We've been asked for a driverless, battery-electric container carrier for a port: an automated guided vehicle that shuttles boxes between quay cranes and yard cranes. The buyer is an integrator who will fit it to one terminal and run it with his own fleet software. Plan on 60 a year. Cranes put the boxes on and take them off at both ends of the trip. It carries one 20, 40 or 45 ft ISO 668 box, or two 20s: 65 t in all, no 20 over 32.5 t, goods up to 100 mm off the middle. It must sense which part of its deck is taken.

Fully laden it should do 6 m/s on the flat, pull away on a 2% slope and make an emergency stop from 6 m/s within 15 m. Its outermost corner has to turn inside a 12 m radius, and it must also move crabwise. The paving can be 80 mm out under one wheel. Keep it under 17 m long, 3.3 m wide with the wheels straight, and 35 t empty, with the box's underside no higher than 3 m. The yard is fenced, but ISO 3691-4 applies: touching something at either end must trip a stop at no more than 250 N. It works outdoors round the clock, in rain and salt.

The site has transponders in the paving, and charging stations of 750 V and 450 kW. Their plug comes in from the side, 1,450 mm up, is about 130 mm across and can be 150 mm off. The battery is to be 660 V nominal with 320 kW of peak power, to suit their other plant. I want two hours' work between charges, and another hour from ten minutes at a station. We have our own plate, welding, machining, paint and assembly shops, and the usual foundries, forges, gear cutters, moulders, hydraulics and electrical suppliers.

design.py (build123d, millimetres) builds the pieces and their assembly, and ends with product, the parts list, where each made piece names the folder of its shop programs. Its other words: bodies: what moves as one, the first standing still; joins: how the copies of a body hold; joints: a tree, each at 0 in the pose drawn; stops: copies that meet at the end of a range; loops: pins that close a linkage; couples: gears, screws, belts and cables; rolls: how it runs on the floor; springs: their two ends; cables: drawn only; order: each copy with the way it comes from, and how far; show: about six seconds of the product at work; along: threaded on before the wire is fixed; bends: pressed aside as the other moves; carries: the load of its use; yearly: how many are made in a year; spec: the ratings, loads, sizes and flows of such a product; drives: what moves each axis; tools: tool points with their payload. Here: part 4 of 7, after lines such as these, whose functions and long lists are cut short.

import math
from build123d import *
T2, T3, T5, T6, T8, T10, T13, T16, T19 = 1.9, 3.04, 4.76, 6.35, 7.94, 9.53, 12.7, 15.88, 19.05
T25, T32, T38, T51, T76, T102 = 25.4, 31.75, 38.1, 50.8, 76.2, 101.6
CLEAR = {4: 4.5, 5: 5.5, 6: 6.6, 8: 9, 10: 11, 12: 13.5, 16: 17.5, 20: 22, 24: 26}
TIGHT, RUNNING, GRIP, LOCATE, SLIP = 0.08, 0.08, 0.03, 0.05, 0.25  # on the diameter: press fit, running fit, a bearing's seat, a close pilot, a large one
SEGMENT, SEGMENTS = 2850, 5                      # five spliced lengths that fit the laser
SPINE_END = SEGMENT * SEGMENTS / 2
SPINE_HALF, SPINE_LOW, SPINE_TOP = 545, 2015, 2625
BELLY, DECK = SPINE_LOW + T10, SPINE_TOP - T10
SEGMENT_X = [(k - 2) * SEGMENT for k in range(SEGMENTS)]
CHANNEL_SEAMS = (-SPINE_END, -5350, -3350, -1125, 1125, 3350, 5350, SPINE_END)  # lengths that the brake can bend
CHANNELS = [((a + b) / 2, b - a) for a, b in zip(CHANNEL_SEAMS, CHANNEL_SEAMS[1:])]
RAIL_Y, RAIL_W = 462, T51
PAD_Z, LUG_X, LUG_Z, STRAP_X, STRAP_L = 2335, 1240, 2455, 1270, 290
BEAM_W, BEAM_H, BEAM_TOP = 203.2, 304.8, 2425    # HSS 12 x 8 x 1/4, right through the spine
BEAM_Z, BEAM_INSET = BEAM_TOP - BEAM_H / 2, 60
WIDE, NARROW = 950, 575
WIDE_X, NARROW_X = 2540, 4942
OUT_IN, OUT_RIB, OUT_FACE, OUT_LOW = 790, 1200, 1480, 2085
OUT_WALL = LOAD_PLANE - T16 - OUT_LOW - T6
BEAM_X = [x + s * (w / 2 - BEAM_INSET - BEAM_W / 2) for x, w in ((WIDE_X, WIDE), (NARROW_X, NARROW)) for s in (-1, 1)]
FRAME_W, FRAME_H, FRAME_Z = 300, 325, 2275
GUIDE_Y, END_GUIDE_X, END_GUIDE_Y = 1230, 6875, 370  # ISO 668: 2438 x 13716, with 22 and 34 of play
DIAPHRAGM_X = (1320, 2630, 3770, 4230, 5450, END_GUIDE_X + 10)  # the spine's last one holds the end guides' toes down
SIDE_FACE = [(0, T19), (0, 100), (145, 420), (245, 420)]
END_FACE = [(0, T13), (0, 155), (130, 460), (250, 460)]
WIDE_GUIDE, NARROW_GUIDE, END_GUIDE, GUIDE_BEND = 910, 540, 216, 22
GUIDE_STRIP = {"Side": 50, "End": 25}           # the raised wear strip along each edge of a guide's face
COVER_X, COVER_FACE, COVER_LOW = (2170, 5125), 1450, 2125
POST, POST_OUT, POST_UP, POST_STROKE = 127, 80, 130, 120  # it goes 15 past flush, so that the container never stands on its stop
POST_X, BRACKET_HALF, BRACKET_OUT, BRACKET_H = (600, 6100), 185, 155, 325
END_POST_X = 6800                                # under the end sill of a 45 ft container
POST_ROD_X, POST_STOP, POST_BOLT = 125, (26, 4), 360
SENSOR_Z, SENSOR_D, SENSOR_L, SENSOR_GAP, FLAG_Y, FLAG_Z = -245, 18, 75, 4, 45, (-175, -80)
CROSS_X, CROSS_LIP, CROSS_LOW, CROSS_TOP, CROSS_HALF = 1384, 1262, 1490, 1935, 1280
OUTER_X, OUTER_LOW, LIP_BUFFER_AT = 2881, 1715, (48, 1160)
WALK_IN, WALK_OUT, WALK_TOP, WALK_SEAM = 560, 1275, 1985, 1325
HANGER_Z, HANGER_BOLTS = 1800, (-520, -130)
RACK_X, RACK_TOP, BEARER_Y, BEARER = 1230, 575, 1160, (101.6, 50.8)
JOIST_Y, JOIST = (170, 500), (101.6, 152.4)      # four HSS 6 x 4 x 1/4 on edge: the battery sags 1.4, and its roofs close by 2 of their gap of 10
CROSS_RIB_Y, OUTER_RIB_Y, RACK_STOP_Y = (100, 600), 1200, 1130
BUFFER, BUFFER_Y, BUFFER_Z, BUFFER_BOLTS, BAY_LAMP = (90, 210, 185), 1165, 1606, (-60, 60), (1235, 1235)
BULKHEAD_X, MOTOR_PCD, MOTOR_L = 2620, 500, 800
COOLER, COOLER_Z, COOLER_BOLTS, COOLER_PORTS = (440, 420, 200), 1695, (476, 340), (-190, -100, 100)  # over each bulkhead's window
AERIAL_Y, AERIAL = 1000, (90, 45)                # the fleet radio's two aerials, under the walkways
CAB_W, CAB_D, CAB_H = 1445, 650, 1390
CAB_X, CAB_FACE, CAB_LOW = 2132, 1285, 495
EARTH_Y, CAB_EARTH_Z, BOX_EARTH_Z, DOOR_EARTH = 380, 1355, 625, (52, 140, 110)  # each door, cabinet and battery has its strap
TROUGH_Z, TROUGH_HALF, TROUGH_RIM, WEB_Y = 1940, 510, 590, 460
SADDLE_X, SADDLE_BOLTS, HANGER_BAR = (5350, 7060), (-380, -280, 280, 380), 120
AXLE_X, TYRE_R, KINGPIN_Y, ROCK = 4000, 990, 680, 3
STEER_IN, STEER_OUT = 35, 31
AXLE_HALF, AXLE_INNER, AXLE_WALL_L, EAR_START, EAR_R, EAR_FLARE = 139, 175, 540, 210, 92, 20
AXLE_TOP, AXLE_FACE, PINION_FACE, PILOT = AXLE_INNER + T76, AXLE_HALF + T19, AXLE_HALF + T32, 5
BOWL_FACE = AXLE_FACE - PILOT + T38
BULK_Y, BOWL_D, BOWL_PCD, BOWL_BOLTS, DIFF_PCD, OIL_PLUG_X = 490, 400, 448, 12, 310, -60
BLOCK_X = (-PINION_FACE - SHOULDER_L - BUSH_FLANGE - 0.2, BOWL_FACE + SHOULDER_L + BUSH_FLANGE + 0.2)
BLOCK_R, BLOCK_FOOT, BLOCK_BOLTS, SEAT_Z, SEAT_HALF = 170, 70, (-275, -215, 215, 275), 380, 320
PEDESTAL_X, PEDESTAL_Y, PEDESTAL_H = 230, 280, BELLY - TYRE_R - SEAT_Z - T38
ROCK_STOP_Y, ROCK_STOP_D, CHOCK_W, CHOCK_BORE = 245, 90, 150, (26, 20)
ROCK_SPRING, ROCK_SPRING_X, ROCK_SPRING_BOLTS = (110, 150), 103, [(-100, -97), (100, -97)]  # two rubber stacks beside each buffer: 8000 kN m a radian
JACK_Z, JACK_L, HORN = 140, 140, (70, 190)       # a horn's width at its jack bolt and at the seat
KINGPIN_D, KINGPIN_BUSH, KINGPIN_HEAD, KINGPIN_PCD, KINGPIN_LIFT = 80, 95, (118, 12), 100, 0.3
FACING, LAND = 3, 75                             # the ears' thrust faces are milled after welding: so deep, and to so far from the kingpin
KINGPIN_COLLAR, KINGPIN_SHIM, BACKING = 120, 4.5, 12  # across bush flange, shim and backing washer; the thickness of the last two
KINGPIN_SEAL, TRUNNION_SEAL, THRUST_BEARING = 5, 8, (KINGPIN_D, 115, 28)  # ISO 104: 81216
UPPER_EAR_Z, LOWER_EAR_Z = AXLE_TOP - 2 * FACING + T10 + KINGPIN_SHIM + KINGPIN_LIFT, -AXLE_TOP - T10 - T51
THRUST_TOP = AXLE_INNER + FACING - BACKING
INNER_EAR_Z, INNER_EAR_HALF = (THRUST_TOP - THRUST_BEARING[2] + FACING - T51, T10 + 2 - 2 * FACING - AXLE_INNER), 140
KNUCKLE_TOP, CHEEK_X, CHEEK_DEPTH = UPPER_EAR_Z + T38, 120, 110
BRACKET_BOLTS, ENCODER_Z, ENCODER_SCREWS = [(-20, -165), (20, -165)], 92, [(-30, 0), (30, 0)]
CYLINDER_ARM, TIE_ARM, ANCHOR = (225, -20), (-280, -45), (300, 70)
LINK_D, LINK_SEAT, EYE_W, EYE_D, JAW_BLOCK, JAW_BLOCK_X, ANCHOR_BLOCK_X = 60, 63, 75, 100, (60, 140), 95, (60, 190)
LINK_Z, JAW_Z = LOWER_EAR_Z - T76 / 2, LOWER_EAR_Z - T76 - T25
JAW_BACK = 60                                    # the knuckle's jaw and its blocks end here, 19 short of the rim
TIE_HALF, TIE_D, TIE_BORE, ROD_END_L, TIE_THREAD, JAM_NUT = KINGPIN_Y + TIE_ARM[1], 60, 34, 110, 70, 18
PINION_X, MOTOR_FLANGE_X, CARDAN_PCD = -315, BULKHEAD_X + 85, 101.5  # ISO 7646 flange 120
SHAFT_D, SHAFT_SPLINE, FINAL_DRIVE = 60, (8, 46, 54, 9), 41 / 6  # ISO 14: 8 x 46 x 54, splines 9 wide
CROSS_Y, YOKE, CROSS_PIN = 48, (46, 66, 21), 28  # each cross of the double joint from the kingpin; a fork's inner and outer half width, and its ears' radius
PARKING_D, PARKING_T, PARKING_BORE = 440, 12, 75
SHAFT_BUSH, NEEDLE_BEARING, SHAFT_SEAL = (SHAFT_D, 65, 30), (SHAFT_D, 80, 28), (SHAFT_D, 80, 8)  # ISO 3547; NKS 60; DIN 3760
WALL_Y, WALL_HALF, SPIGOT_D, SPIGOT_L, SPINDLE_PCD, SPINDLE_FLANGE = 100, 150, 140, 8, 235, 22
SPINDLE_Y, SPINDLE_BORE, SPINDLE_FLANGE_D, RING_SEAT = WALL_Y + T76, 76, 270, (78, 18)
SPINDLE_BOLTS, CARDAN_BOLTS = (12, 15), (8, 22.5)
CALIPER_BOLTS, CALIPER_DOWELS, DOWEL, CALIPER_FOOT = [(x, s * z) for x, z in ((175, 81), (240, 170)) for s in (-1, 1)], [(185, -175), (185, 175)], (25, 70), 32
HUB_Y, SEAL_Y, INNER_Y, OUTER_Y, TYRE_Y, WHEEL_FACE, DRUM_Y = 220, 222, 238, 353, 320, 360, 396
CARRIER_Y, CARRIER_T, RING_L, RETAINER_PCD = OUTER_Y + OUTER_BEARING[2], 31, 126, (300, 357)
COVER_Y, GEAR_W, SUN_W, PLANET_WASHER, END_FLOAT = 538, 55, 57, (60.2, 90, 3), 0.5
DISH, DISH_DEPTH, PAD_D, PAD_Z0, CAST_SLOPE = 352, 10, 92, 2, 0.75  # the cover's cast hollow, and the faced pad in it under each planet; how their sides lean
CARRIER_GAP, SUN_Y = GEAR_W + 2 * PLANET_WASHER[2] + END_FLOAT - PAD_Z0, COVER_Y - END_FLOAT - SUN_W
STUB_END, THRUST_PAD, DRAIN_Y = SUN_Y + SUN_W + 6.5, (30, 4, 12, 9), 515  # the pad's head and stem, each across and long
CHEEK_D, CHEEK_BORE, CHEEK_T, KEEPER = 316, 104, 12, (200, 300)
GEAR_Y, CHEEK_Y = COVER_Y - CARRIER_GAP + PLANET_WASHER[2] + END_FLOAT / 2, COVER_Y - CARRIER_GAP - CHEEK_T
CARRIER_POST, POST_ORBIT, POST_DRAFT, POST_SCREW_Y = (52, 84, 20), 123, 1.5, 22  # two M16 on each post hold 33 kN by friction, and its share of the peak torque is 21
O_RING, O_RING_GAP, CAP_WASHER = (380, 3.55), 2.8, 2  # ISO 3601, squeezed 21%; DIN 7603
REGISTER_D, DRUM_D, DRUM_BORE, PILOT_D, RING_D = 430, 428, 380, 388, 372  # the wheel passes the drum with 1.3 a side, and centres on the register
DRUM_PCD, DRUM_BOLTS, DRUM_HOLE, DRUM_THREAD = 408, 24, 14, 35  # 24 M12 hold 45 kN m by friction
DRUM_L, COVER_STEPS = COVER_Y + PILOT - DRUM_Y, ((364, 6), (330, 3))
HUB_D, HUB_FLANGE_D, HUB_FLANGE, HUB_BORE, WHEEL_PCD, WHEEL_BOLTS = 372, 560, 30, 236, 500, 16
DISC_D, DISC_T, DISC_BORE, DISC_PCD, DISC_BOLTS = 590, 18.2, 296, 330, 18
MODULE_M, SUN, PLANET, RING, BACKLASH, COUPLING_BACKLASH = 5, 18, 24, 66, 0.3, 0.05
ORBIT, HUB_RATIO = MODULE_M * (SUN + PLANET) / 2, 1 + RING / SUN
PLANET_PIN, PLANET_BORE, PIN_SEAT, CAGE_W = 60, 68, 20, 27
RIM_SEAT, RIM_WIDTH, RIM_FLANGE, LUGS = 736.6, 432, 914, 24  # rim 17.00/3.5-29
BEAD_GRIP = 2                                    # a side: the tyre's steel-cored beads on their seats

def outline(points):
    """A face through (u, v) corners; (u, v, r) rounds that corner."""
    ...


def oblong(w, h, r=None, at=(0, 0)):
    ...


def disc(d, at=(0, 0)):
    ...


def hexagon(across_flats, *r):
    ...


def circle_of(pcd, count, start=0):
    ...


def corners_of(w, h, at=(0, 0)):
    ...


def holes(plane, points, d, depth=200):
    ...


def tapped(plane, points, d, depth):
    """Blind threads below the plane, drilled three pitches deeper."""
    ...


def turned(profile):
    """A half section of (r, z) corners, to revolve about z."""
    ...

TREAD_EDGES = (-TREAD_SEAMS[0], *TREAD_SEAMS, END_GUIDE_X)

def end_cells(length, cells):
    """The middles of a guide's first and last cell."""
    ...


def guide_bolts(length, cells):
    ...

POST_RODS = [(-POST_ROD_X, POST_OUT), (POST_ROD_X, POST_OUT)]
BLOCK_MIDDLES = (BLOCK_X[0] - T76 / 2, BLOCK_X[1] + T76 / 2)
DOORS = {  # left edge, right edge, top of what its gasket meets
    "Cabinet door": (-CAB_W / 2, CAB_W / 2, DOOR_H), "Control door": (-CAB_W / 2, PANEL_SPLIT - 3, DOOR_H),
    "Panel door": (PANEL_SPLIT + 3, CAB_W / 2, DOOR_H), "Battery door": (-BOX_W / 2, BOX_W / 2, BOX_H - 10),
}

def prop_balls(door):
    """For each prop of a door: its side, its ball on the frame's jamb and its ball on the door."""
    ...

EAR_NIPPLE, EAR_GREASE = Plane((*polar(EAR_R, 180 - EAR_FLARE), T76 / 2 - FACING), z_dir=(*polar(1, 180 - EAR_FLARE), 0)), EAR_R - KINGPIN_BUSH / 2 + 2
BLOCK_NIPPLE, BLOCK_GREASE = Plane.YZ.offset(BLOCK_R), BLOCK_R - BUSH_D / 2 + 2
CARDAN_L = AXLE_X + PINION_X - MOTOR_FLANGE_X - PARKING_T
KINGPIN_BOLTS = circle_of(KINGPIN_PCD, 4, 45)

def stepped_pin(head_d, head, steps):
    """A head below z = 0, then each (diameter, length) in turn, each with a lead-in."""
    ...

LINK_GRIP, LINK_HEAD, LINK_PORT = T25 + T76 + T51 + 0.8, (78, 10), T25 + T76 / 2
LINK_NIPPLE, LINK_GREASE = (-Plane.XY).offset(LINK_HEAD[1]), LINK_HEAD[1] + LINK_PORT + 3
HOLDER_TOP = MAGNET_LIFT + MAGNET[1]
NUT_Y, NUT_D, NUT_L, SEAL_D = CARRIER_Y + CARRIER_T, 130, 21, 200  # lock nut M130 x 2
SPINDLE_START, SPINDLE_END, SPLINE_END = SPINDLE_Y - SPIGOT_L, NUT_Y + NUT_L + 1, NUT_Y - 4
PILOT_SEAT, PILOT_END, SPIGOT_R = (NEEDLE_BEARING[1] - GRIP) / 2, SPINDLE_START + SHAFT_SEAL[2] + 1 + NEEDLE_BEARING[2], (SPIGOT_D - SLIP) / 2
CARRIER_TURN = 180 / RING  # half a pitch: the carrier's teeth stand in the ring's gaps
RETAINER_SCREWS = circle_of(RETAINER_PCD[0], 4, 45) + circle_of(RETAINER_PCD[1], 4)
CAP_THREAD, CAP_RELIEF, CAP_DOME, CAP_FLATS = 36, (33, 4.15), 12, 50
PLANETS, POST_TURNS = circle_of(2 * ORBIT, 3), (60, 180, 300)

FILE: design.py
CHEEK_BOLTS, CHEEK_THREAD = [tuple(Vector(POST_ORBIT, s * POST_SCREW_Y).rotate(Axis.Z, turn))[:2] for turn in POST_TURNS for s in (-1, 1)], 28


def carrier_casting(stock=0.0):
    """The cover with its three posts and pads, parted at the bolts' seat; stock lies on all that is machined."""
    (seat_d, seat), (step_d, step), draft = *COVER_STEPS, stock / 4
    rim, pilot, top, corner = DRUM_D / 2 + stock, (PILOT_D - SLIP) / 2 + stock, T32 + stock, (2,) if stock else ()
    section = [(0, DISH_DEPTH), (DISH / 2 - CAST_SLOPE * DISH_DEPTH, DISH_DEPTH), (DISH / 2 + CAST_SLOPE * stock, -stock), (pilot, -stock), (pilot + draft, PILOT - stock, *corner), (rim, PILOT - stock),
               (rim + draft, top - seat), (seat_d / 2 + stock + draft, top - seat), (seat_d / 2 + stock, top - step), (step_d / 2 + stock + draft, top - step, *corner), (step_d / 2 + stock, top), (0, top)]
    (long, wide, r), high = CARRIER_POST, DISH_DEPTH + CARRIER_GAP
    flare, pad = high * math.tan(math.radians(POST_DRAFT)), DISH_DEPTH - PAD_Z0
    floor = Plane((0, 0, DISH_DEPTH), (1, 0, 0), (0, 0, -1))
    with BuildPart() as p:
        revolve(turned(section))
        extrude([floor * Rot(0, 0, turn) * oblong(long + 2 * flare, wide + 2 * flare, r + flare, (POST_ORBIT, 0)) for turn in POST_TURNS], high + stock, taper=POST_DRAFT)
        fillet([edge for wire in p.faces().filter_by_position(Axis.Z, DISH_DEPTH - 0.01, DISH_DEPTH + 0.01).filter_by(Plane.XY)[0].inner_wires() for edge in wire.edges()], 5)
        extrude([floor * disc(PAD_D + 2 * CAST_SLOPE * pad, at) for at in PLANETS], pad + stock, taper=math.degrees(math.atan(CAST_SLOPE)))
    return p.part


def make_planet_carrier():
    """The hub's cover, cast in one with the three posts that carry the cheek."""
    with BuildPart() as p:
        add(carrier_casting())
        holes(Plane.XY, PLANETS, PLANET_PIN - GRIP, PIN_SEAT)
        tapped(Plane((0, 0, -CARRIER_GAP), (1, 0, 0), (0, 0, -1)), CHEEK_BOLTS, 16, CHEEK_THREAD)
        holes(Plane.XY, circle_of(DRUM_PCD, DRUM_BOLTS, 7.5), DRUM_HOLE)
        holes(Plane.XY, [(0, 0)], CAP_THREAD)
    return p.part


def make_carrier_cheek():
    """Goes over the planet pins' inner ends, which locate it, and is bolted to the cover's posts; the planets' washers run on its ground face."""
    with BuildPart() as p:
        extrude(disc(CHEEK_D), CHEEK_T)
        holes(Plane.XY, [(0, 0)], CHEEK_BORE)
        holes(Plane.XY, PLANETS, PLANET_PIN + RUNNING)
        holes(Plane.XY, CHEEK_BOLTS, CLEAR[16])
    return p.part


def make_pin_keeper():
    with BuildPart() as p:
        extrude(disc(KEEPER[1]), -T3)
        holes(Plane.XY, [(0, 0)], KEEPER[0])
        holes(Plane.XY, CHEEK_BOLTS, CLEAR[16])
    return p.part


CAP_Y = COVER_Y + T32 + CAP_WASHER
CAP_L, PAD_SEAT = CAP_Y - STUB_END - END_FLOAT - THRUST_PAD[1], THRUST_PAD[3] + 3
PAD = stepped_pin(*THRUST_PAD[:2], [(THRUST_PAD[2] + 0.04, THRUST_PAD[3])])
HUB_CAP = [(0, -CAP_L), (CAP_THREAD / 2 - 1.5, -CAP_L), (CAP_THREAD / 2, 1.5 - CAP_L), (CAP_THREAD / 2, 0), (70, 0), (70, 7), (62, CAP_DOME), (30, CAP_DOME), (30, 22), (28, 24), (0, 24)]


def make_hub_cap():
    """The oil filler; its tip carries the thrust pad."""
    with BuildPart() as p:
        revolve(turned(HUB_CAP))
        extrude(disc(CAP_THREAD + 2) - disc(CAP_RELIEF[0]), -CAP_RELIEF[1], mode=Mode.SUBTRACT)
        extrude([Pos(0, 0, CAP_DOME) * oblong(70, 20, at=(0, s * (CAP_FLATS / 2 + 10))) for s in (-1, 1)], 20, mode=Mode.SUBTRACT)
        r, floor = THRUST_PAD[2] / 2, PAD_SEAT - CAP_L
        revolve(turned([(0, -CAP_L), (r, -CAP_L), (r, floor), (0, floor + 0.6 * r)]), mode=Mode.SUBTRACT)
    return p.part


def make_thrust_pad():
    """The stub shaft's end bears on it when the joint pushes: 21 MPa from the spline's friction at peak torque."""
    with BuildPart() as p:
        revolve(turned(PAD))
    return p.part


RIM_EDGE, SEAT_R = RIM_WIDTH / 2, RIM_SEAT / 2


def make_rim():
    """About the tyre's middle plane."""
    face, inside = WHEEL_FACE - TYRE_Y, SEAT_R - 13
    with BuildPart() as p:
        revolve(turned([(REGISTER_D / 2 + 0.3, face), (304, face), (304, 185), (inside - 15, 185), (inside, 150), (inside, -RIM_EDGE - 25), (RIM_FLANGE / 2, -RIM_EDGE - 25),
                        (RIM_FLANGE / 2, -RIM_EDGE), (SEAT_R, -RIM_EDGE), (SEAT_R, RIM_EDGE + 20), (inside - 4, RIM_EDGE + 20), (inside - 18, 203), (296, 203), (286, 193),
                        (286, face + 20), (REGISTER_D / 2 + 0.3, face + 20)]))
        holes(Plane.XY.offset(face), circle_of(WHEEL_PCD, WHEEL_BOLTS), CLEAR[20], 21)
    return p.part


def make_rim_flange():
    """The loose side ring, with its lock ring."""
    with BuildPart() as p:
        revolve(turned([(SEAT_R, RIM_EDGE), (RIM_FLANGE / 2, RIM_EDGE), (RIM_FLANGE / 2, RIM_EDGE + 40), (RIM_FLANGE / 2 - 20, RIM_EDGE + 40),
                        (RIM_FLANGE / 2 - 42, RIM_EDGE + 12), (SEAT_R + 22, RIM_EDGE + 12), (SEAT_R + 16, RIM_EDGE + 26), (SEAT_R, RIM_EDGE + 26)]))
    return p.part


def make_tyre():
    outside = [(SEAT_R - BEAD_GRIP, RIM_EDGE), (RIM_FLANGE / 2 + 2, RIM_EDGE), (482, 262), (530, 290), (600, 308), (680, 315), (683, 321), (697, 321), (700, 315), (800, 308), (968, 280), (TYRE_R, 110)]
    inside = [(SEAT_R - BEAD_GRIP, RIM_EDGE - 45), (470, RIM_EDGE - 40), (640, 270), (880, 200)]
    half = lambda side: side + [(r, -z) for r, z in side[::-1]]
    with BuildPart() as p:
        revolve(turned(half(outside) + half(inside)[::-1]))
        notch = Pos(0, 0, 200) * Solid.extrude(outline([(725, -12), (1000, -48), (1000, 48), (725, 12)]), (0, 0, 130))
        notch = notch.split(Plane((725, 0, 305), z_dir=(0.4, 0, 1)), Keep.TOP)
        channel = Solid.extrude(Pos(0, 0, 300) * outline([(925, -32), (1000, -44), (1000, 44), (925, 32)]), (14, -130, -280))
        add([Rot(0, 0, (k + side / 2) * 360 / LUGS) * Rot(180 * side, 0, 0) * groove for groove in (notch, channel) for k in range(LUGS) for side in (0, 1)], mode=Mode.SUBTRACT)
        rib = Solid.revolve(turned([(602, 300), (602, 311), (628, 313), (628, 300)]), 20, Axis.Z)
        add([Rot(180 * side, 0, 0) * Rot(0, 0, 35 + 90 * k) * rib for k in range(4) for side in (0, 1)])
    return p.part


# ---- Screws: hexagon bolts and cap screws are of grade 10.9, and go in with thread locker

HEADS = {"ISO4017": {6: (10, 4), 8: (13, 5.3), 10: (16, 6.4), 12: (18, 7.5), 16: (24, 10), 20: (30, 12.5), 24: (36, 15)},
         "ISO4762": {8: (13, 8), 16: (24, 16), 20: (30, 20)}, "ISO7380": {4: (7.6, 2.2), 5: (9.5, 2.75), 6: (10.5, 3.3)}}
WASHERS = {20: (21, 37, 3), 24: (25, 44, 4)}     # ISO 7089, 300 HV
SCREW_KINDS = {"Bolt": "ISO4017", "Cap screw": "ISO4762", "Screw": "ISO7380"}


def screw_size(name):
    kind, _, size = name.rpartition(" M")
    return SCREW_KINDS[kind], *map(int, size.split("x"))


def make_screw(name):
    standard, d, length = screw_size(name)
    across, high = HEADS[standard][d]
    with BuildPart() as p:
        extrude(hexagon(across) if standard == "ISO4017" else disc(across), high)
        extrude(disc(d), -length)
    return p.part


# ---- Assembly: each copy's place, body and joins, in the order in which it goes in

PLACES, BODIES, JOINS, ORDER, JOINTS, LOOPS, COUPLES, STOPS, SPRINGS, BENDS, DRIVES, WHEELS = {}, {}, [], [], [], [], [], [], [], [], [], []

UP, DOWN, FORE, AFT, LEFT, RIGHT = (0, 0, 1), (0, 0, -1), (1, 0, 0), (-1, 0, 0), (0, 1, 0), (0, -1, 0)
HERE, ROUND, OVER = Location(), Rot(0, 0, 180), Rot(180, 0, 0)
SIDES = ((1, HERE), (-1, ROUND))
GUIDES = {"Wide": (WIDE_GUIDE, 4), "Narrow": (NARROW_GUIDE, 2)}


def facing(at, way, x=None):
    """A place whose z points along way."""
    return Plane(at, x or (LEFT if way[0] else FORE), way).location


class Bench:
    """Puts copies in, in one frame of reference and on one body."""

    def __init__(self, steps, place=HERE, body="frame", name=None):
        self.steps, self.place, self.body, self.name = steps, place, body, name

    def at(self, place=HERE, body=None):
        return Bench(self.steps, self.place * place, body or self.body)

    def point(self, p):
        return [round(v, 3) for v in (self.place * Pos(*p)).position]

    def way(self, d):
        return [round(v, 6) for v in (self.place * Pos(*d)).position - self.place.position]

    def copy(self, piece, place, body=None):
        PLACES.setdefault(piece, []).append(self.place * place)
        name = f"{piece}-{len(PLACES[piece])}"
        BODIES.setdefault(body or self.body, []).append(name)
        return name

    def step(self, names, way, travel):
        move = {"path": [self.way(d) for d in way]} if isinstance(way, list) else {"from": self.way(way), "travel": travel}
        self.steps.append({"put": names, **move})

    def put(self, piece, places, way=UP, travel=400, body=None, **joins):
        names = [self.copy(piece, place, body) for place in (places if isinstance(places, list) else [places])]
        self.step(names, way, travel)
        for kind, others in joins.items():
            JOINS.extend([name, other, kind] for name in names for other in ([others] if isinstance(others, str) else others))
        return names if isinstance(places, list) else names[0]

    def unit(self, parts, way, travel=None):
        """The parts of one bought unit, each (piece, place, body)."""
        names = [self.copy(*part) for part in parts]
        self.step(names, way, travel)
        return names

    def screws(self, name, points, way, body=None, then=()):
        """then: further moves, where a row of screws is brought in from the side."""
        travel = screw_size(name)[2] + 5
        return self.put(name, [facing(p, way) for p in points], [tuple(Vector(way) * travel), *then] if then else way, travel, body)

    def aside(self, name, place=HERE, body=None):
        return Bench([], self.place * place, body or self.body, name)

    def take(self, group, way, travel=None, **joins):
        self.steps.append({"group": group.name, "steps": group.steps})
        self.step(["@" + group.name], way, travel)
        JOINS.extend([*pair, kind] for kind, pairs in joins.items() for pair in pairs)

    def joint(self, name, on, moves, at, axis, kind="hinge", **more):
        JOINTS.append({"name": name, "type": kind, "on": on, "moves": moves, "at": self.point(at), "axis": self.way(axis), **more})

    def loop(self, a, b, at, axis, **more):
        LOOPS.append({"between": [a, b], "at": self.point(at), "axis": self.way(axis), **more})

    def nipple(self, plane):
        self.at(plane.location).put("Grease nipple", HERE, UP, 10)


def segment_at(x):
    return int((x + SPINE_END) // SEGMENT)


def channel_at(x):
    return sum(x > seam for seam in CHANNEL_SEAMS) - 1


def in_line(bench, piece, places, way, travel, partners):
    """Lengths that are butted one to the next; partners(k) are what each is welded to besides."""
    names = []
    for k, place in enumerate(places):
        names.append(bench.put(piece(k) if callable(piece) else piece, place, way, travel, weld=names[-1:] + partners(k)))
    return names


shop = Bench(ORDER)
floors = in_line(shop, "Spine floor", [Pos(x, 0, BELLY) for x in SEGMENT_X], UP, 100, lambda k: [])
diaphragms = [(s * x, shop.put("Diaphragm", Pos(s * x, 0, BELLY + T10), weld=floors[segment_at(s * x)])) for x in DIAPHRAGM_X for s in (-1, 1)]
decks = in_line(shop, "Spine deck", [Pos(x, 0, DECK) for x in SEGMENT_X], UP, 100, lambda k: [d for x, d in diaphragms if segment_at(x) == k])
channels = {s: in_line(shop.at(turn), lambda k: "Spine channel " + "ABCDEFG"[k], [Pos(x, SPINE_HALF, SPINE_LOW) for x, _ in CHANNELS], LEFT, 300,
                       lambda k: [plates[segment_at(s * CHANNELS[k][0])] for plates in (floors, decks)] + [d for x, d in diaphragms if channel_at(s * x) == k]) for s, turn in SIDES}
beams = {s * x: shop.put("Cross beam", Pos(s * x, 0, BEAM_Z), LEFT, 2000, weld=[channels[t][channel_at(t * s * x)] for t in (1, -1)]) for x in BEAM_X for s in (1, -1)}
post_walls, outriggers, outrigger_tops, outrigger_floors = [], [], [], {}

for s, turn in SIDES:  # the left side, then the right
    side, channel = shop.at(turn), lambda x: channels[s][channel_at(x)]
    in_line(side, "Load rail", [Pos((k - 2) * 2 * END_GUIDE_X / SEGMENTS, RAIL_Y, SPINE_TOP + T25 / 2) for k in range(SEGMENTS)], UP, 100, lambda k: [channel(SEGMENT_X[k])])
    side.put("Spine pad", Pos(0, SPINE_HALF, PAD_Z), LEFT, weld=channel(0))
    for e in (1, -1):
        side.put("Spine lug", Pos(e * LUG_X, SPINE_HALF, LUG_Z), LEFT, weld=channel(e * LUG_X))
        side.put("Corner strap", Pos(e * STRAP_X, SPINE_HALF, SPINE_LOW), (0, 1, -1), weld=channel(e * STRAP_X))
        side.put("Beam cover", Pos(e * sum(COVER_X) / 2, (SPINE_HALF + OUT_IN) / 2 - 1, BEAM_TOP), UP, weld=[channel(e * WIDE_X), beams[s * e * BEAM_X[1]], beams[s * e * BEAM_X[2]]])
        for x, u in ((BEAM_X[0], -1), (BEAM_X[3], 1)):
            side.put("Beam cover end", facing((e * (x + u * BEAM_W / 2), (SPINE_HALF + OUT_IN) / 2, BEAM_Z), (e * u, 0, 0), UP), (e * u, 0, 0), 50, weld=beams[s * e * x])
        post_walls += [(side.at(Pos(e * x, SPINE_HALF, SPINE_TOP)), channel(e * x), False) for x in POST_X]
        shells = []
        for kind, x, pair in (("Wide", WIDE_X, BEAM_X[:2]), ("Narrow", NARROW_X, BEAM_X[2:])):
            out, ends = side.at(Pos(e * x, OUT_RIB, OUT_LOW + T6)), [beams[s * e * b] for b in pair]
            shell = out.put(kind + " outrigger shell", HERE, LEFT, 500, weld=ends)
            rib = out.put(kind + " outrigger rib", HERE, LEFT, weld=[shell] + ends)
            out.put("Nut block", [Pos(u, 0, OUT_WALL) for u in end_cells(*GUIDES[kind])], LEFT, 100, weld=rib)
            nose = out.put(kind + " outrigger nose", HERE, LEFT, weld=rib)
            outrigger_floors[kind, s * e, s] = out.put(kind + " outrigger floor", Pos(0, 0, -T6), DOWN, weld=[shell, nose])
            out.put("Face frame", Pos(0, OUT_FACE - OUT_RIB, FRAME_Z - OUT_LOW - T6), LEFT, weld=nose)
            outriggers.append((out, kind, [shell, nose]))
            shells += [shell, nose]
            if kind == "Wide":
                post_walls.append((side.at(Pos(e * x, OUT_RIB - T13 / 2, SPINE_TOP) * ROUND), rib, True))
        side.put("Wheel cover", Pos(e * (WIDE_X + WIDE / 2 + NARROW_X - NARROW / 2) / 2, 0, BEAM_TOP), UP, weld=shells)

# The end posts come last
post_walls += [(shop.at(turn * Pos(e * END_POST_X, SPINE_HALF, SPINE_TOP)), channels[s][channel_at(e * END_POST_X)], False) for s, turn in SIDES for e in (1, -1)]

brackets = []
for bench, wall, boxed in post_walls:
    if boxed:
        brackets.append(bench.put("Detector foot", Pos(0, 0, -BRACKET_H - T13), UP, 600, weld=wall))
    cheeks = [bench.put("Post cheek", Pos(t * (BRACKET_HALF - T10 / 2 - 5), 0, 0), UP, weld=[wall] + brackets[-1:] * boxed) for t in (-1, 1)]
    if boxed:
        for cheek, turn in zip(cheeks, (180, 0)):
            bench.put("Detector ledge", Pos(0, POST_OUT, -T10 / 2) * Rot(0, turn, 0), UP, 100, weld=[cheek, wall])
    else:
        brackets.append(bench.put("Post top plate", HERE, UP, weld=cheeks))
for out, kind, walls in outriggers:
    outrigger_tops.append(out.put(kind + " outrigger top", Pos(0, 0, OUT_WALL), UP, weld=walls))
shop.put("Tread panel A", Pos(0, 0, DECK), weld=decks[2])


def guide(bench, kind, length, ribs, path):
    base = bench.put(kind + " guide base", HERE)
    family = "End" if kind == "End" else "Side"
    webs = bench.put(family + " guide rib", [Pos((length - T10 - 8) * (k / (ribs - 1) - 0.5), 0, 0) for k in range(ribs)], weld=base)
    face = bench.put(kind + " guide face", HERE, (0, -1, 1), weld=[base] + webs)
    bench.put(family + " guide strip", [Pos(t * (length - GUIDE_STRIP[family]) / 2, 0, 0) for t in (1, -1)], (0, -1, 1), 50, weld=face)
    if kind == "End":
        bench.put("End guide back", Pos(0, path[-1][0] - 8, T13), LEFT, weld=webs)
    return base


seats, bulkheads, slings, rails, walkways = {}, {}, {}, [], {1: [], -1: []}
for e, turn in SIDES:  # the front half, then the rear
    end, floor, deck = shop.at(turn), lambda x: floors[segment_at(e * x)], lambda x: decks[segment_at(e * x)]
    both = lambda x: [channels[t][channel_at(t * e * x)] for t in (1, -1)]
    end.put("Spine end", Pos(SPINE_END, 0, (SPINE_TOP + SPINE_LOW) / 2 - 3), FORE, weld=both(SPINE_END - 1))
    deck_end = end.put("Deck end", Pos((SPINE_END + END_GUIDE_X) / 2, 0, DECK), weld=deck(END_GUIDE_X))
    for letter, a, b in zip("BCDE", TREAD_EDGES[1:], TREAD_EDGES[2:]):
        end.put("Tread panel " + letter, Pos((a + b) / 2, 0, DECK), weld=deck((a + b) / 2))
    for t in (1, -1):
        jig = end.aside(f"end guide {e} {t}", Pos(END_GUIDE_X, t * END_GUIDE_Y, SPINE_TOP) * Rot(0, 0, -90))
        end.take(jig, UP, 300, weld=[(guide(jig, "End", END_GUIDE, 2, END_FACE), deck_end)])
    saddle = end.put("Cross saddle", Pos(CROSS_X - 60, 0, CROSS_TOP), DOWN, weld=floor(CROSS_X))
    cross = end.put("Cross channel", Pos(CROSS_X, 0, 0), DOWN, weld=saddle)
    end.put("Cross rib", [Pos(CROSS_X, t * y, 0) for y in CROSS_RIB_Y for t in (1, -1)], AFT, 200, weld=cross)
    outer = end.put("Outer cross member", Pos(OUTER_X, 0, 0), DOWN, weld=[floor(OUTER_X), outrigger_floors["Wide", e, 1], outrigger_floors["Wide", e, -1]])
    for t in (1, -1):
        end.put("Outer rib", Pos(OUTER_X, t * OUTER_RIB_Y, 0), FORE, 200, weld=[outer, outrigger_floors["Wide", e, e * t]])
        y = t * (CAB_FACE - CAB_D / 2)
        walkways[e * t].append(end.put("End walkway", Pos((WALK_SEAM + OUTER_X) / 2, t * (WALK_IN + WALK_OUT) / 2, WALK_TOP), (0, t, 0), 1200, weld=[cross, outer]))
        end.put("Cabinet hanger", Pos(CROSS_X + T25 / 2, y, HANGER_Z) * (HERE if t > 0 else ROUND), DOWN, weld=cross)
        end.put("Wedge hanger", Pos(CAB_X, t * CAB_FACE, HANGER_Z) * (HERE if t > 0 else OVER), DOWN, weld=outer)
        end.put("Bay lamp lug", Pos(BAY_LAMP[0], t * BAY_LAMP[1], CROSS_LOW), DOWN, 200, weld=cross)
        if e < 0:
            end.put("Bay lamp lug", Pos(BAY_LAMP[0], t * AERIAL_Y, CROSS_TOP - T8), AFT, 200, weld=cross)
    slings[e] = end.put("Battery hanger", Pos(CROSS_LIP, 0, RACK_TOP - BEARER[1]), DOWN, weld=cross)
    end.put("Rack stop", [Pos(CROSS_LIP + T6, t * RACK_STOP_Y, CAB_LOW - T3) for t in (1, -1)], DOWN, weld=slings[e])
    rails.append(end.put("Battery rail", Pos(RACK_X, 0, RACK_TOP - BEARER[1] + BEARER[0] / 2 - 15), DOWN, weld=slings[e]))
    bulkheads[e] = end.put("Motor bulkhead", Pos(BULKHEAD_X, 0, TYRE_R), DOWN, weld=floor(BULKHEAD_X))
    end.put("Bulkhead gusset", [Pos(BULKHEAD_X + T19, t * 280, BELLY) for t in (1, -1)], DOWN, weld=[bulkheads[e], floor(BULKHEAD_X)])
    pedestal = end.at(Pos(AXLE_X, 0, BELLY - PEDESTAL_H))
    webs = pedestal.put("Pedestal web", [Pos(t * PEDESTAL_X, 0, 0) for t in (1, -1)], DOWN, weld=floor(AXLE_X))
    cheeks = pedestal.put("Pedestal cheek", [Pos(0, t * PEDESTAL_Y, 0) for t in (1, -1)], DOWN, 700, weld=webs + [floor(AXLE_X)])
    for cheek, (_, half) in zip(cheeks, SIDES):
        pedestal.at(half).put("Pedestal gusset", [Pos(t * PEDESTAL_X, PEDESTAL_Y + T13 / 2, 0) for t in (1, -1)], DOWN, 700, weld=[cheek, floor(AXLE_X)])
    seats[e] = pedestal.put("Axle seat", Pos(0, 0, -T38), DOWN, weld=webs + cheeks)
    for web, (_, half) in zip(webs, SIDES):
        end.at(Pos(AXLE_X, 0, TYRE_R) * half).put("Thrust horn", HERE, FORE, 200, weld=[seats[e], web, floor(AXLE_X)])
    end.put("Housing saddle", [Pos(x, 0, TROUGH_Z) for x in SADDLE_X], DOWN, weld=floor(SADDLE_X[0]))
    end.put("Earth stud", [facing((CAB_X, t * EARTH_Y, BELLY), DOWN) for t in (1, -1)], DOWN, 30, weld=floor(CAB_X))
    end.put("Earth stud", facing((CROSS_LIP, EARTH_Y, RACK_TOP + BOX_EARTH_Z + 200), AFT), AFT, 30, weld=slings[e])
for s, turn in SIDES:
    shop.at(turn).put("Middle walkway", Pos(0, (WALK_IN + WALK_OUT) / 2, WALK_TOP), LEFT, 1200, weld=walkways[s])
    shop.at(turn).put("Battery joist", [Pos(0, y, RACK_TOP - JOIST[1] / 2) for y in JOIST_Y], DOWN, weld=rails)
    shop.at(turn).put("Battery bearer", Pos(0, BEARER_Y, RACK_TOP - BEARER[1] / 2), DOWN, weld=rails)

# Guides and posts, on the painted frame
for k, (out, kind, _) in enumerate(outriggers):
    length, cells = GUIDES[kind]
    jig = out.aside(f"side guide {k + 1}", Pos(0, GUIDE_Y - OUT_RIB, OUT_WALL + T16))
    guide(jig, kind, length, cells + 1, SIDE_FACE)
    out.take(jig, UP, 300)
    base = Bench(ORDER, jig.place * Pos(0, 0, SIDE_FACE[0][1]))
    base.put("Washer M24", [Pos(*q, 0) for q in guide_bolts(length, cells)], UP, 20)
    base.screws("Bolt M24x65", [(*q, WASHERS[24][2]) for q in guide_bolts(length, cells)], UP)

for k, ((bench, _, boxed), bracket) in enumerate(zip(post_walls, brackets), 1):
    name = f"post {k}"
    jig = bench.aside(name + " weldment", Pos(0, POST_OUT, 0), name)
    post = jig.put("Post", Pos(0, 0, POST_UP - T6))
    jig.put("Post cap", Pos(0, 0, POST_UP - T6), weld=post)
    collar = jig.put("Post collar", HERE, DOWN, weld=post)
    stop, _ = jig.put("Post stop", [Pos(t * POST_ROD_X, 0, -T10) for t in (1, -1)], DOWN, weld=collar)
    jig.put("Post flag", Pos(0, FLAG_Y - POST_OUT, 0), FORE, 100, weld=post)
    sensor, seat = facing((POST_ROD_X, FLAG_Y - SENSOR_GAP, SENSOR_Z), RIGHT), Pos(-POST_ROD_X, POST_OUT, -BRACKET_H)
    if boxed:  # from above, and the sensor from under the outrigger's overhang
        spring = bench.put("Post spring", seat, UP, 500)
        bench.take(jig, UP, 500)
        top, bottom = bench.put("Detector plate", HERE, UP, 200), bracket
        for piece, place in (("Proximity sensor", sensor), ("Sensor nut", facing((POST_ROD_X, -T13, SENSOR_Z), RIGHT))):
            bench.put(piece, place, [(0, -130, 0), (0, 0, -1000)])
    else:
        way_in = lambda drop: [(0, 0, -drop), (0, 500, 0)]
        bench.take(jig, way_in(POST_UP + 15))
        bench.put("Proximity sensor", sensor, [(0, SENSOR_L, 0), *way_in(40)])
        bench.put("Sensor nut", facing((POST_ROD_X, 0, SENSOR_Z), LEFT), [(0, FLAG_Y + 2, 0), *way_in(40)])
        spring = bench.put("Post spring", seat, way_in(BRACKET_H - POST_STROKE))
        top, bottom = bracket, bench.put("Post bottom plate", Pos(0, 0, -BRACKET_H - T13), [(0, 0, -20), (0, 10, 0), *way_in(10)])
    bench.put("Post bolt", [Pos(x, y, T16 if boxed else T10) for x, y in POST_RODS], UP, POST_BOLT + 30)
    bench.joint(name, "frame", name, (0, POST_OUT, 0), DOWN, "slide", range=[0, POST_STROKE], holds_by="load")
    STOPS += [{"joint": name, "at": 0, "between": [collar, top]}, {"joint": name, "at": POST_STROKE, "between": [stop, bottom]}]
    SPRINGS.append({"copy": spring, "from": ["frame", bench.point((-POST_ROD_X, POST_OUT, -BRACKET_H))], "to": [name, bench.point((-POST_ROD_X, POST_OUT, -T10))]})


def wheel_end(axle, label, axle_body, side, bulkhead):
    """Knuckle, hub and gears on one kingpin; the bench looks outward along +y."""
    name, corner = f"{label} {'left' if side * axle.way(LEFT)[1] > 0 else 'right'}", axle.at((HERE if side > 0 else ROUND) * Pos(0, KINGPIN_Y, 0))
    knuckle, wheel, sun, shaft, side_gear = (f"{name} {part}" for part in ("knuckle", "hub", "sun", "half shaft", "side gear"))
    chain = [f"{name} {part}" for part in ("outer cross", "centre yoke", "inner cross")]
    out, outer, inner = facing((0, 0, 0), LEFT), (0, CROSS_Y, 0), (0, -CROSS_Y, 0)
    corner.put("Shaft bush", facing((0, BULK_Y - KINGPIN_Y, 0), LEFT), LEFT, 400, press=bulkhead)
    corner.put("Shaft seal", facing((0, BULK_Y + T38 - KINGPIN_Y, 0), RIGHT), LEFT, 400, press=bulkhead)
    *_, stub = corner.unit([("Half shaft", facing(inner, RIGHT), shaft), ("Joint cross", Pos(*inner), chain[2]), ("Centre yoke", facing(outer, RIGHT, UP), chain[1]),
                            ("Joint cross", Pos(*outer), chain[0]), ("Stub shaft", facing(outer, LEFT), sun)], LEFT, 800)
    jig = corner.aside(knuckle + " weldment", HERE, knuckle)
    wall = jig.put("Knuckle wall", facing((0, WALL_Y, 0), LEFT, AFT))
    ears = jig.put("Inner ear", [Pos(0, 0, INNER_EAR_Z[0]), Pos(0, 0, INNER_EAR_Z[1] + T51) * Rot(0, 180, 0)], RIGHT, weld=wall)
    jig.put("Knuckle cheek", [Pos(t * CHEEK_X, WALL_Y - CHEEK_DEPTH / 2, (sum(INNER_EAR_Z) + T51) / 2) for t in (1, -1)], RIGHT, weld=[wall] + ears)
    jig.put("Upper ear", Pos(0, 0, UPPER_EAR_Z), RIGHT, weld=wall)
    arm = jig.put("Steering arm", Pos(0, 0, LOWER_EAR_Z + T51 / 2) * Rot(0, 90 - 90 * side, 0), RIGHT, weld=wall)
    blocks = jig.put("Jaw block", [Pos(t * JAW_BLOCK_X, JAW_BACK - JAW_BLOCK[1] / 2, JAW_Z + T25) for t in (1, -1)], DOWN, weld=arm)
    jaw = jig.put("Arm jaw", Pos(0, 0, JAW_Z + T25 / 2) * Rot(0, 90 - 90 * side, 0), DOWN, weld=blocks)
    corner.take(jig, LEFT, 800)
    corner.put("Backing washer", Pos(0, 0, THRUST_TOP), FORE, 300)
    corner.unit([("Thrust bearing " + ring, Pos(0, 0, THRUST_TOP - k * THRUST_BEARING[2] / 2), body) for ring, k, body in (("top", 1, axle_body), ("bottom", 2, knuckle))], FORE, 300)
    corner.put("Kingpin shim", Pos(0, 0, UPPER_EAR_Z + FACING - KINGPIN_SHIM), FORE, 300, knuckle)
    for piece, z, way in (("Lower kingpin", LOWER_EAR_Z, DOWN), ("Upper kingpin", KNUCKLE_TOP, UP)):
        seat = corner.at(facing((0, 0, z), (0, 0, -way[2])), knuckle)
        pin = seat.put(piece, HERE, DOWN, 320)
        seat.screws("Bolt M8x25", [(*q, -KINGPIN_HEAD[1]) for q in KINGPIN_BOLTS], DOWN)
    holder = seat.put("Magnet holder", Pos(0, 0, -KINGPIN_HEAD[1]), DOWN, 30, glue=pin)
    seat.put("Encoder magnet", Pos(0, 0, -KINGPIN_HEAD[1] - HOLDER_TOP), DOWN, 30, glue=holder)
    top = corner.at(Pos(0, 0, AXLE_TOP))
    top.put("Encoder bracket", HERE, UP, 100)
    top.screws("Bolt M8x16", [(*q, T6) for q in BRACKET_BOLTS], UP)
    top.put("Steering encoder", Pos(0, 0, ENCODER_Z + T6), UP, 30)
    top.screws("Screw M6x10", [(*q, ENCODER_Z + T6 + 4) for q in ENCODER_SCREWS], UP)
    axis = corner.at(out, knuckle)
    jig = axis.aside(name + " spindle")
    spindle = jig.put("Spindle", HERE)
    jig.put("Needle bearing", Pos(0, 0, PILOT_END - NEEDLE_BEARING[2]), DOWN, 60, press=spindle)
    jig.put("Shaft seal", Pos(0, 0, SPINDLE_START), DOWN, 30, press=spindle)
    jig.put("Thrust ring", facing((0, 0, SPINDLE_END), DOWN), UP, 30, press=spindle)
    axis.take(jig, UP, 500)
    axis.screws("Cap screw M20x70", [(*q, SPINDLE_Y + SPINDLE_FLANGE) for q in circle_of(SPINDLE_PCD, *SPINDLE_BOLTS)], UP)
    jig = axis.aside(name + " hub set", HERE, wheel)
    hub = jig.put("Wheel hub", HERE)
    cups = [jig.unit([(kind + " bearing " + ring, place, body) for ring, body in (("cup", wheel), ("cone", knuckle))], way, 150)[0]
            for kind, place, way in (("Inner", Pos(0, 0, INNER_Y), DOWN), ("Outer", facing((0, 0, CARRIER_Y), DOWN), UP))]
    jig.put("Hub seal", Pos(0, 0, SEAL_Y), DOWN, 60, press=hub)
    jig.put("Brake disc", Pos(0, 0, HUB_Y), DOWN, 60)
    jig.screws("Bolt M16x40", [(*q, HUB_Y - DISC_T) for q in circle_of(DISC_PCD, DISC_BOLTS)], DOWN)
    axis.take(jig, UP, 500, press=[(cup, hub) for cup in cups])
    axis.put("Brake caliper", HERE, FORE, 300)
    axis.put("Caliper dowel", [Pos(*q, WALL_Y - CALIPER_FOOT) for q in CALIPER_DOWELS], DOWN, DOWEL[1] + 5, press=wall)
    axis.screws("Bolt M20x70", [(*q, WALL_Y - CALIPER_FOOT) for q in CALIPER_BOLTS], DOWN)
    jig = axis.aside(name + " ring set", Pos(0, 0, CARRIER_Y))
    ring = jig.put("Ring gear", HERE)
    jig.put("Ring carrier", Rot(0, 0, CARRIER_TURN), DOWN, 50)
    jig.put("Ring retainer", HERE, DOWN, 20)
    jig.screws("Screw M6x12", [(*q, -T3) for q in RETAINER_SCREWS], DOWN)
    axis.take(jig, UP, 250)
    axis.put("Lock nut", Pos(0, 0, NUT_Y), UP, 150)
    pinion = axis.put("Sun gear", Pos(0, 0, SUN_Y), UP, 120, sun)
    axis.put("Sun circlip", Pos(0, 0, SUN_Y + SUN_W), UP, 20, sun, snap=stub)
    axis.put("O-ring", Pos(0, 0, DRUM_Y + PILOT + O_RING_GAP / 2), UP, 200, wheel)
    axis.put("Hub drum", Pos(0, 0, DRUM_Y), UP, 250, wheel)
    axis.put("Drain plug", facing((DRUM_D / 2 - 0.5, 0, DRAIN_Y), FORE), FORE, 20, wheel)
    axis.put("O-ring", Pos(0, 0, COVER_Y - O_RING_GAP / 2), UP, 50, wheel)
    jig = axis.aside(name + " carrier set", HERE, wheel)
    cover = jig.put("Planet carrier", Pos(0, 0, COVER_Y))
    for k, at in enumerate(PLANETS, 1):
        planet = f"{name} planet {k}"
        jig.put("Planet pin", Pos(*at, CHEEK_Y), DOWN, 120, press=cover)
        jig.put("Planet washer", Pos(*at, COVER_Y + PAD_Z0 - PLANET_WASHER[2]), DOWN, 100)
        pack = jig.aside(planet + " set", Pos(*at, GEAR_Y), planet)
        wheel_gear = pack.put("Planet gear", Rot(0, 0, 180 / PLANET))
        for z in (GEAR_W - CAGE_W - 0.3, 0.3):
            pack.put("Planet bearing", Pos(0, 0, z), DOWN, 80)
        jig.take(pack, DOWN, 100)
        jig.put("Planet washer", Pos(*at, CHEEK_Y + CHEEK_T), DOWN, 30)
        axis.joint(planet, wheel, planet, (*at, GEAR_Y), UP)
        COUPLES.append({"follows": planet, "drive": name + " wheel", "ratio": -RING / PLANET, "between": [wheel_gear, ring], "planet": True})
        if k == 1:
            COUPLES.append({"follows": sun, "drive": name + " wheel", "ratio": HUB_RATIO, "between": [pinion, wheel_gear], "planet": True})
    jig.put("Carrier cheek", Pos(0, 0, CHEEK_Y), DOWN, 50)
    jig.put("Pin keeper", Pos(0, 0, CHEEK_Y), DOWN, 20)
    jig.screws("Bolt M16x40", [(*q, CHEEK_Y - T3) for q in CHEEK_BOLTS], DOWN)
    jig.put("Cap washer", Pos(0, 0, COVER_Y + T32), UP, 20)
    plug = jig.aside(name + " cap set", Pos(0, 0, CAP_Y))
    plug.put("Thrust pad", Pos(0, 0, -CAP_L), DOWN, 20, press=plug.put("Hub cap", HERE))
    jig.take(plug, UP, 60)
    axis.take(jig, UP, 200)
    axis.screws("Bolt M12x200", [(*q, COVER_Y + T32 - COVER_STEPS[0][1]) for q in circle_of(DRUM_PCD, DRUM_BOLTS, 7.5)], UP, wheel)
    play = 0.2 * name.endswith("right")  # the tie rod takes the right knuckle that much further
    corner.joint(name + " steering", axle_body, knuckle, (0, 0, 0), UP, range=[-STEER_OUT - play, STEER_IN] if side > 0 else [-STEER_IN, STEER_OUT + play])
    for joint, on, moves in ((name + " wheel", knuckle, wheel), (sun, knuckle, sun), (side_gear, axle_body, side_gear)):
        corner.joint(joint, on, moves, (0, TYRE_Y if moves == wheel else 0, 0), LEFT)
    corner.joint(shaft, side_gear, shaft, (0, 90 - KINGPIN_Y, 0), RIGHT, "slide")
    for on, moves, at, axis_of in zip([sun, *chain], chain, (outer, outer, inner), (FORE, UP, UP)):
        corner.joint(moves, on, moves, at, axis_of)
    for t in (1, -1):
        corner.loop(chain[2], shaft, (t * (YOKE[0] + 10), -CROSS_Y, 0), FORE)
    return dict(name=name, side=side, corner=corner, axle=axle_body, bench=axis, knuckle=knuckle, jaw=jaw, wheel=wheel, side_gear=side_gear)


corners = []

for (e, turn), label in zip(SIDES, ("front", "rear")):
    end, body, rotor = shop.at(turn), "front axle" if e > 0 else "frame", label + " rotor"
    axle = end.aside(label + " axle", Pos(AXLE_X, 0, TYRE_R), body)
    wall = axle.put("Pinion wall", facing((-PINION_FACE, 0, 0), FORE))
    ears, ends = {}, {}
    for s, half in SIDES:
        jig = axle.aside(f"{label} axle end {s}", half)
        ends[s] = jig.put("Axle bulkhead", facing((0, BULK_Y + T38, 0), LEFT))
        ears.update({(s, z): jig.put("Axle ear", Pos(0, KINGPIN_Y, z), FORE, weld=ends[s]) for z in (AXLE_INNER, -AXLE_TOP)})
        axle.take(jig, FORE, 400, weld=[(part, wall) for part in (ends[s], ears[s, AXLE_INNER], ears[s, -AXLE_TOP])])
    plates = [axle.put("Bowl plate", over * Pos(0, 0, AXLE_TOP), FORE, weld=[wall, ears[1, z], ears[-1, z]]) for over, z in ((HERE, AXLE_INNER), (OVER, -AXLE_TOP))]
    axle.put("Bowl wall", facing((AXLE_HALF, 0, 0), FORE), FORE, weld=[*ears.values(), *plates, *ends.values()])
    axle.put("Trunnion", facing((-PINION_FACE, 0, 0), AFT), AFT, weld=wall)
    pad = axle.put("Anchor pad", Pos(0, 0, -AXLE_TOP - T10), DOWN, weld=plates[1])
    anchor = axle.put("Anchor plate", Pos(0, 0, LOWER_EAR_Z), DOWN, weld=pad)
    jaw = axle.put("Anchor jaw", Pos(0, 0, JAW_Z), DOWN, weld=axle.put("Jaw block", [Pos(x, 0, JAW_Z + T25) for x in ANCHOR_BLOCK_X], DOWN, weld=anchor))
    for z, way in ((AXLE_TOP, UP), (-AXLE_TOP, DOWN)):
        axle.screws("Bolt M16x16", [(OIL_PLUG_X, 0, z)], way)
    for (s, z), ear in ears.items():
        seat = axle.at((HERE if s > 0 else ROUND) * Pos(0, KINGPIN_Y, z))
        bush = seat.put("Kingpin bush", facing((0, 0, T76 - FACING), DOWN), UP, 150, press=ear)
        seat.put("Kingpin seal", facing((0, 0, T76 - FACING + T10), DOWN), UP, 20, press=bush)
        if z < 0:  # the upper ear's grease goes on into the thrust bearing
            seat.put("Kingpin seal", Pos(0, 0, FACING), DOWN, 20, press=ear)
        seat.nipple(EAR_NIPPLE)
    _, pinion, *outputs = axle.unit([("Differential case", facing((0, 0, 0), FORE), body), ("Differential pinion", facing((0, 0, 0), FORE), rotor),
                                        *[("Differential output", half * facing((0, 0, 0), LEFT), f"{label} {'left' if s * e > 0 else 'right'} side gear") for s, half in SIDES]], FORE, 600)
    jig = axle.aside(label + " bowl cover", facing((AXLE_FACE - PILOT, 0, 0), FORE))
    jig.put("Trunnion", Pos(0, 0, T38), weld=jig.put("Bowl cover", HERE))
    axle.take(jig, FORE, 100)
    axle.screws("Bolt M16x55", [(BOWL_FACE, *q) for q in circle_of(BOWL_PCD, BOWL_BOLTS, 15) + circle_of(DIFF_PCD, 4, 45)], FORE)
    pair = {s: wheel_end(axle, label, body, s, ends[s]) for s, _ in SIDES}
    corners += pair.values()

    tie = label + " tie rod"
    jig = axle.aside(tie + " set", Pos(TIE_ARM[0], 0, LINK_Z), tie)
    jig.put("Tie rod", facing((0, 0, 0), LEFT))
    for s, half in SIDES:
        rod_end = jig.aside(f"{tie} end {s}", half * Pos(0, TIE_HALF, 0))
        rod_end.put("Rod end", HERE)
        rod_end.put("Jam nut", facing((0, -ROD_END_L, 0), LEFT), RIGHT, 100)
        jig.take(rod_end, (0, s, 0), 100)
    axle.take(jig, AFT, 200)
    axle.joint(tie, pair[e]["knuckle"], tie, (TIE_ARM[0], e * TIE_HALF, LINK_Z), UP)
    axle.loop(tie, pair[-e]["knuckle"], (TIE_ARM[0], -e * TIE_HALF, LINK_Z), UP)
    for s, corner in pair.items():
        base, tip = Vector(ANCHOR[0], s * ANCHOR[1], LINK_Z), Vector(CYLINDER_ARM[0], s * (KINGPIN_Y + CYLINDER_ARM[1]), LINK_Z)
        along, barrel, rod = tuple((tip - base).normalized()), corner["name"] + " barrel", corner["name"] + " rod"
        corner["cylinder"] = axle.unit([("Cylinder barrel", facing(base, UP, along), barrel), ("Cylinder rod", facing(tip, UP, along), rod)], [(160, 0, 0), (0, 0, -300)])
        corner["ports"] = Bench(None, axle.place * facing(base, UP, along), barrel)
        for at, owner, plate in ((base, body, jaw), (tip, corner["knuckle"], corner["jaw"]), (Vector(TIE_ARM[0], s * TIE_HALF), corner["knuckle"], corner["jaw"])):
            pin = axle.put("Link pin", Pos(at.X, at.Y, JAW_Z), DOWN, 200, owner, press=plate)
            axle.put("Circlip", Pos(at.X, at.Y, JAW_Z + LINK_GRIP), UP, 20, owner, snap=pin)
            axle.at(Pos(at.X, at.Y, JAW_Z), owner).nipple(LINK_NIPPLE)
        axle.joint(barrel, body, barrel, base, UP)
        axle.joint(rod, barrel, rod, tip, along, "slide")
        axle.loop(rod, corner["knuckle"], tip, UP)
    for x, way in zip(BLOCK_X, (AFT, FORE)):
        jig = axle.aside(f"{label} pillow block {way[0]}", facing((x, 0, 0), way, (0, way[0], 0)), "frame")
        block = jig.put("Pillow block", Pos(0, 0, T76 / 2))
        jig.put("Trunnion bush", HERE, DOWN, 150, press=block)
        jig.put("Trunnion seal", facing((0, 0, T76), DOWN), UP, 20, press=block)
        jig.at(Pos(0, 0, T76 / 2)).nipple(BLOCK_NIPPLE)
        axle.take(jig, way, 200)
    if e > 0:
        for t, half in SIDES:
            mount = end.at(Pos(AXLE_X, t * ROCK_STOP_Y, TYRE_R + SEAT_Z) * half)
            mount.put("Spring shim", HERE, DOWN, 100)
            plate, *stacks = mount.unit([("Rock spring plate", Pos(0, 0, -T3)), *[("Rock spring", Pos(u * ROCK_SPRING_X, 0, -T3 - T19)) for u in (-1, 1)]], DOWN, 100)
            mount.screws("Bolt M16x55", [(*q, -T3 - T19) for q in ROCK_SPRING_BOLTS], DOWN)
            mount.put("Rock buffer", HERE, DOWN, 170)
            BENDS += [[stack, ears[t, AXLE_INNER]] for stack in stacks]
            JOINS += [[stack, plate, "glue"] for stack in stacks]
        axle.joint("axle rock", "frame", body, (0, 0, 0), FORE, range=[-ROCK, ROCK], holds_by="load")
        STOPS += [{"joint": "axle rock", "at": t * ROCK, "between": [ears[t, AXLE_INNER], f"Rock buffer-{k}"]} for k, t in ((1, 1), (2, -1))]
    else:
        end.put("Chock shim", [Pos(AXLE_X, t * ROCK_STOP_Y, TYRE_R + SEAT_Z) for t in (1, -1)], DOWN, 100)
        end.put("Axle chock", [Pos(AXLE_X, t * ROCK_STOP_Y, TYRE_R + AXLE_TOP) for t in (1, -1)], DOWN, 100)
        end.screws("Cap screw M16x130", [(AXLE_X, t * ROCK_STOP_Y, TYRE_R + AXLE_TOP + CHOCK_BORE[1]) for t in (1, -1)], DOWN)
    end.take(axle, DOWN, 1200)
    for x in BLOCK_MIDDLES:
        end.screws("Bolt M20x100", [(AXLE_X + x, y, TYRE_R + SEAT_Z - BLOCK_FOOT) for y in BLOCK_BOLTS], DOWN, then=[(x, 0, 0)])
        u = math.copysign(1, x)
        jack = end.aside(f"{label} jack bolt {u:g}", facing((AXLE_X, 0, TYRE_R + JACK_Z), (u, 0, 0)))
        jack.put("Bolt M24x140", Pos(0, 0, abs(x) + T76 / 2 + JACK_L))
        jack.put("Jack nut", Pos(0, 0, SEAT_HALF + HORN[0]), DOWN, JACK_L)
        end.take(jack, (u, 0, 0), JACK_L)

    cooler = end.at(facing((BULKHEAD_X, 0, COOLER_Z), AFT, RIGHT))
    cooler.put("Drive cooler", HERE, UP, 100)
    cooler.screws("Bolt M8x16", [(*q, 4) for q in corners_of(*COOLER_BOLTS)], UP)
    drive = end.at(facing((BULKHEAD_X, 0, TYRE_R), FORE))
    motor = drive.unit([("Motor stator", HERE, "frame"), ("Motor rotor", HERE, rotor)], [(0, 0, -100), (0, -1300, 0)])
    drive.screws("Bolt M20x50", [(*q, T19) for q in circle_of(MOTOR_PCD, 4, 45)], UP)
    flange = MOTOR_FLANGE_X - BULKHEAD_X
    drive.put("Parking disc", Pos(0, 0, flange), UP, 50, rotor)
    drive.put("Parking caliper", Pos(0, 0, T19), [(0, 120, 0), (0, 0, 300)])
    drive.screws("Bolt M16x40", [(t * 60, 290, T19 + 20) for t in (-1, 1)], UP, then=[(0, 0, 300)])
    drive.put("Cardan shaft", Pos(0, 0, flange + PARKING_T), FORE, 300, rotor)
    for t in (1, -1):
        row = [q for q in circle_of(CARDAN_PCD, *CARDAN_BOLTS) if t * q[0] > 0]
        drive.screws("Bolt M10x40", [(*q, flange + PARKING_T + 12) for q in row], UP, rotor, [(300 * t, 0, 0)])
        drive.screws("Bolt M10x25", [(*q, flange + PARKING_T + CARDAN_L - 12) for q in row], DOWN, rotor, [(300 * t, 0, 0)])
    drive.joint(rotor, "frame", rotor, (0, 0, 0), UP)
    lead = pair[e]
    COUPLES.append({"follows": rotor, "drive": lead["side_gear"], "ratio": FINAL_DRIVE, "between": [pinion, outputs[e < 0]], "unit": True})
    # 700 and 1100 N m at the motor x 31.9 x 0.92, of which the differential gives the other wheel an equal half; 7 m/s
    DRIVES.append({"joint": lead["name"] + " wheel", "by": motor, "rated": 10200, "peak": 16100, "speed": 405, "brake": True})
    # One cylinder pushes and one pulls. At 160 and 210 bar they give this on lock, where their arms are shortest, and 80 and 105 kN m straight ahead;
    # a laden axle asks 50 at a stand. Its brake is the valve block's lock valves
    DRIVES.append({"joint": lead["name"] + " steering", "by": lead["cylinder"], "rated": 54000, "peak": 71000, "speed": 20, "brake": True})


def earth_studs(piece, roof):
    """Where a door's strap starts, and where it ends under the roof."""
    (_, right, top), (inset, drop, back) = DOORS[piece], DOOR_EARTH
    return (right - inset, -T3, top - drop), (right - inset, -back, roof)


def jamb_brackets(door, piece, jambs):
    """Welds the props' brackets behind the door's right and left jamb."""
    jamb_studs.append([door.put("Prop bracket", Pos(upper) * Rot(0, 90 - 90 * s, 0), [(-40 * s, 0, 0), (0, 300, 0)], weld=jamb) for (s, upper, _), jamb in zip(prop_balls(piece), jambs)])
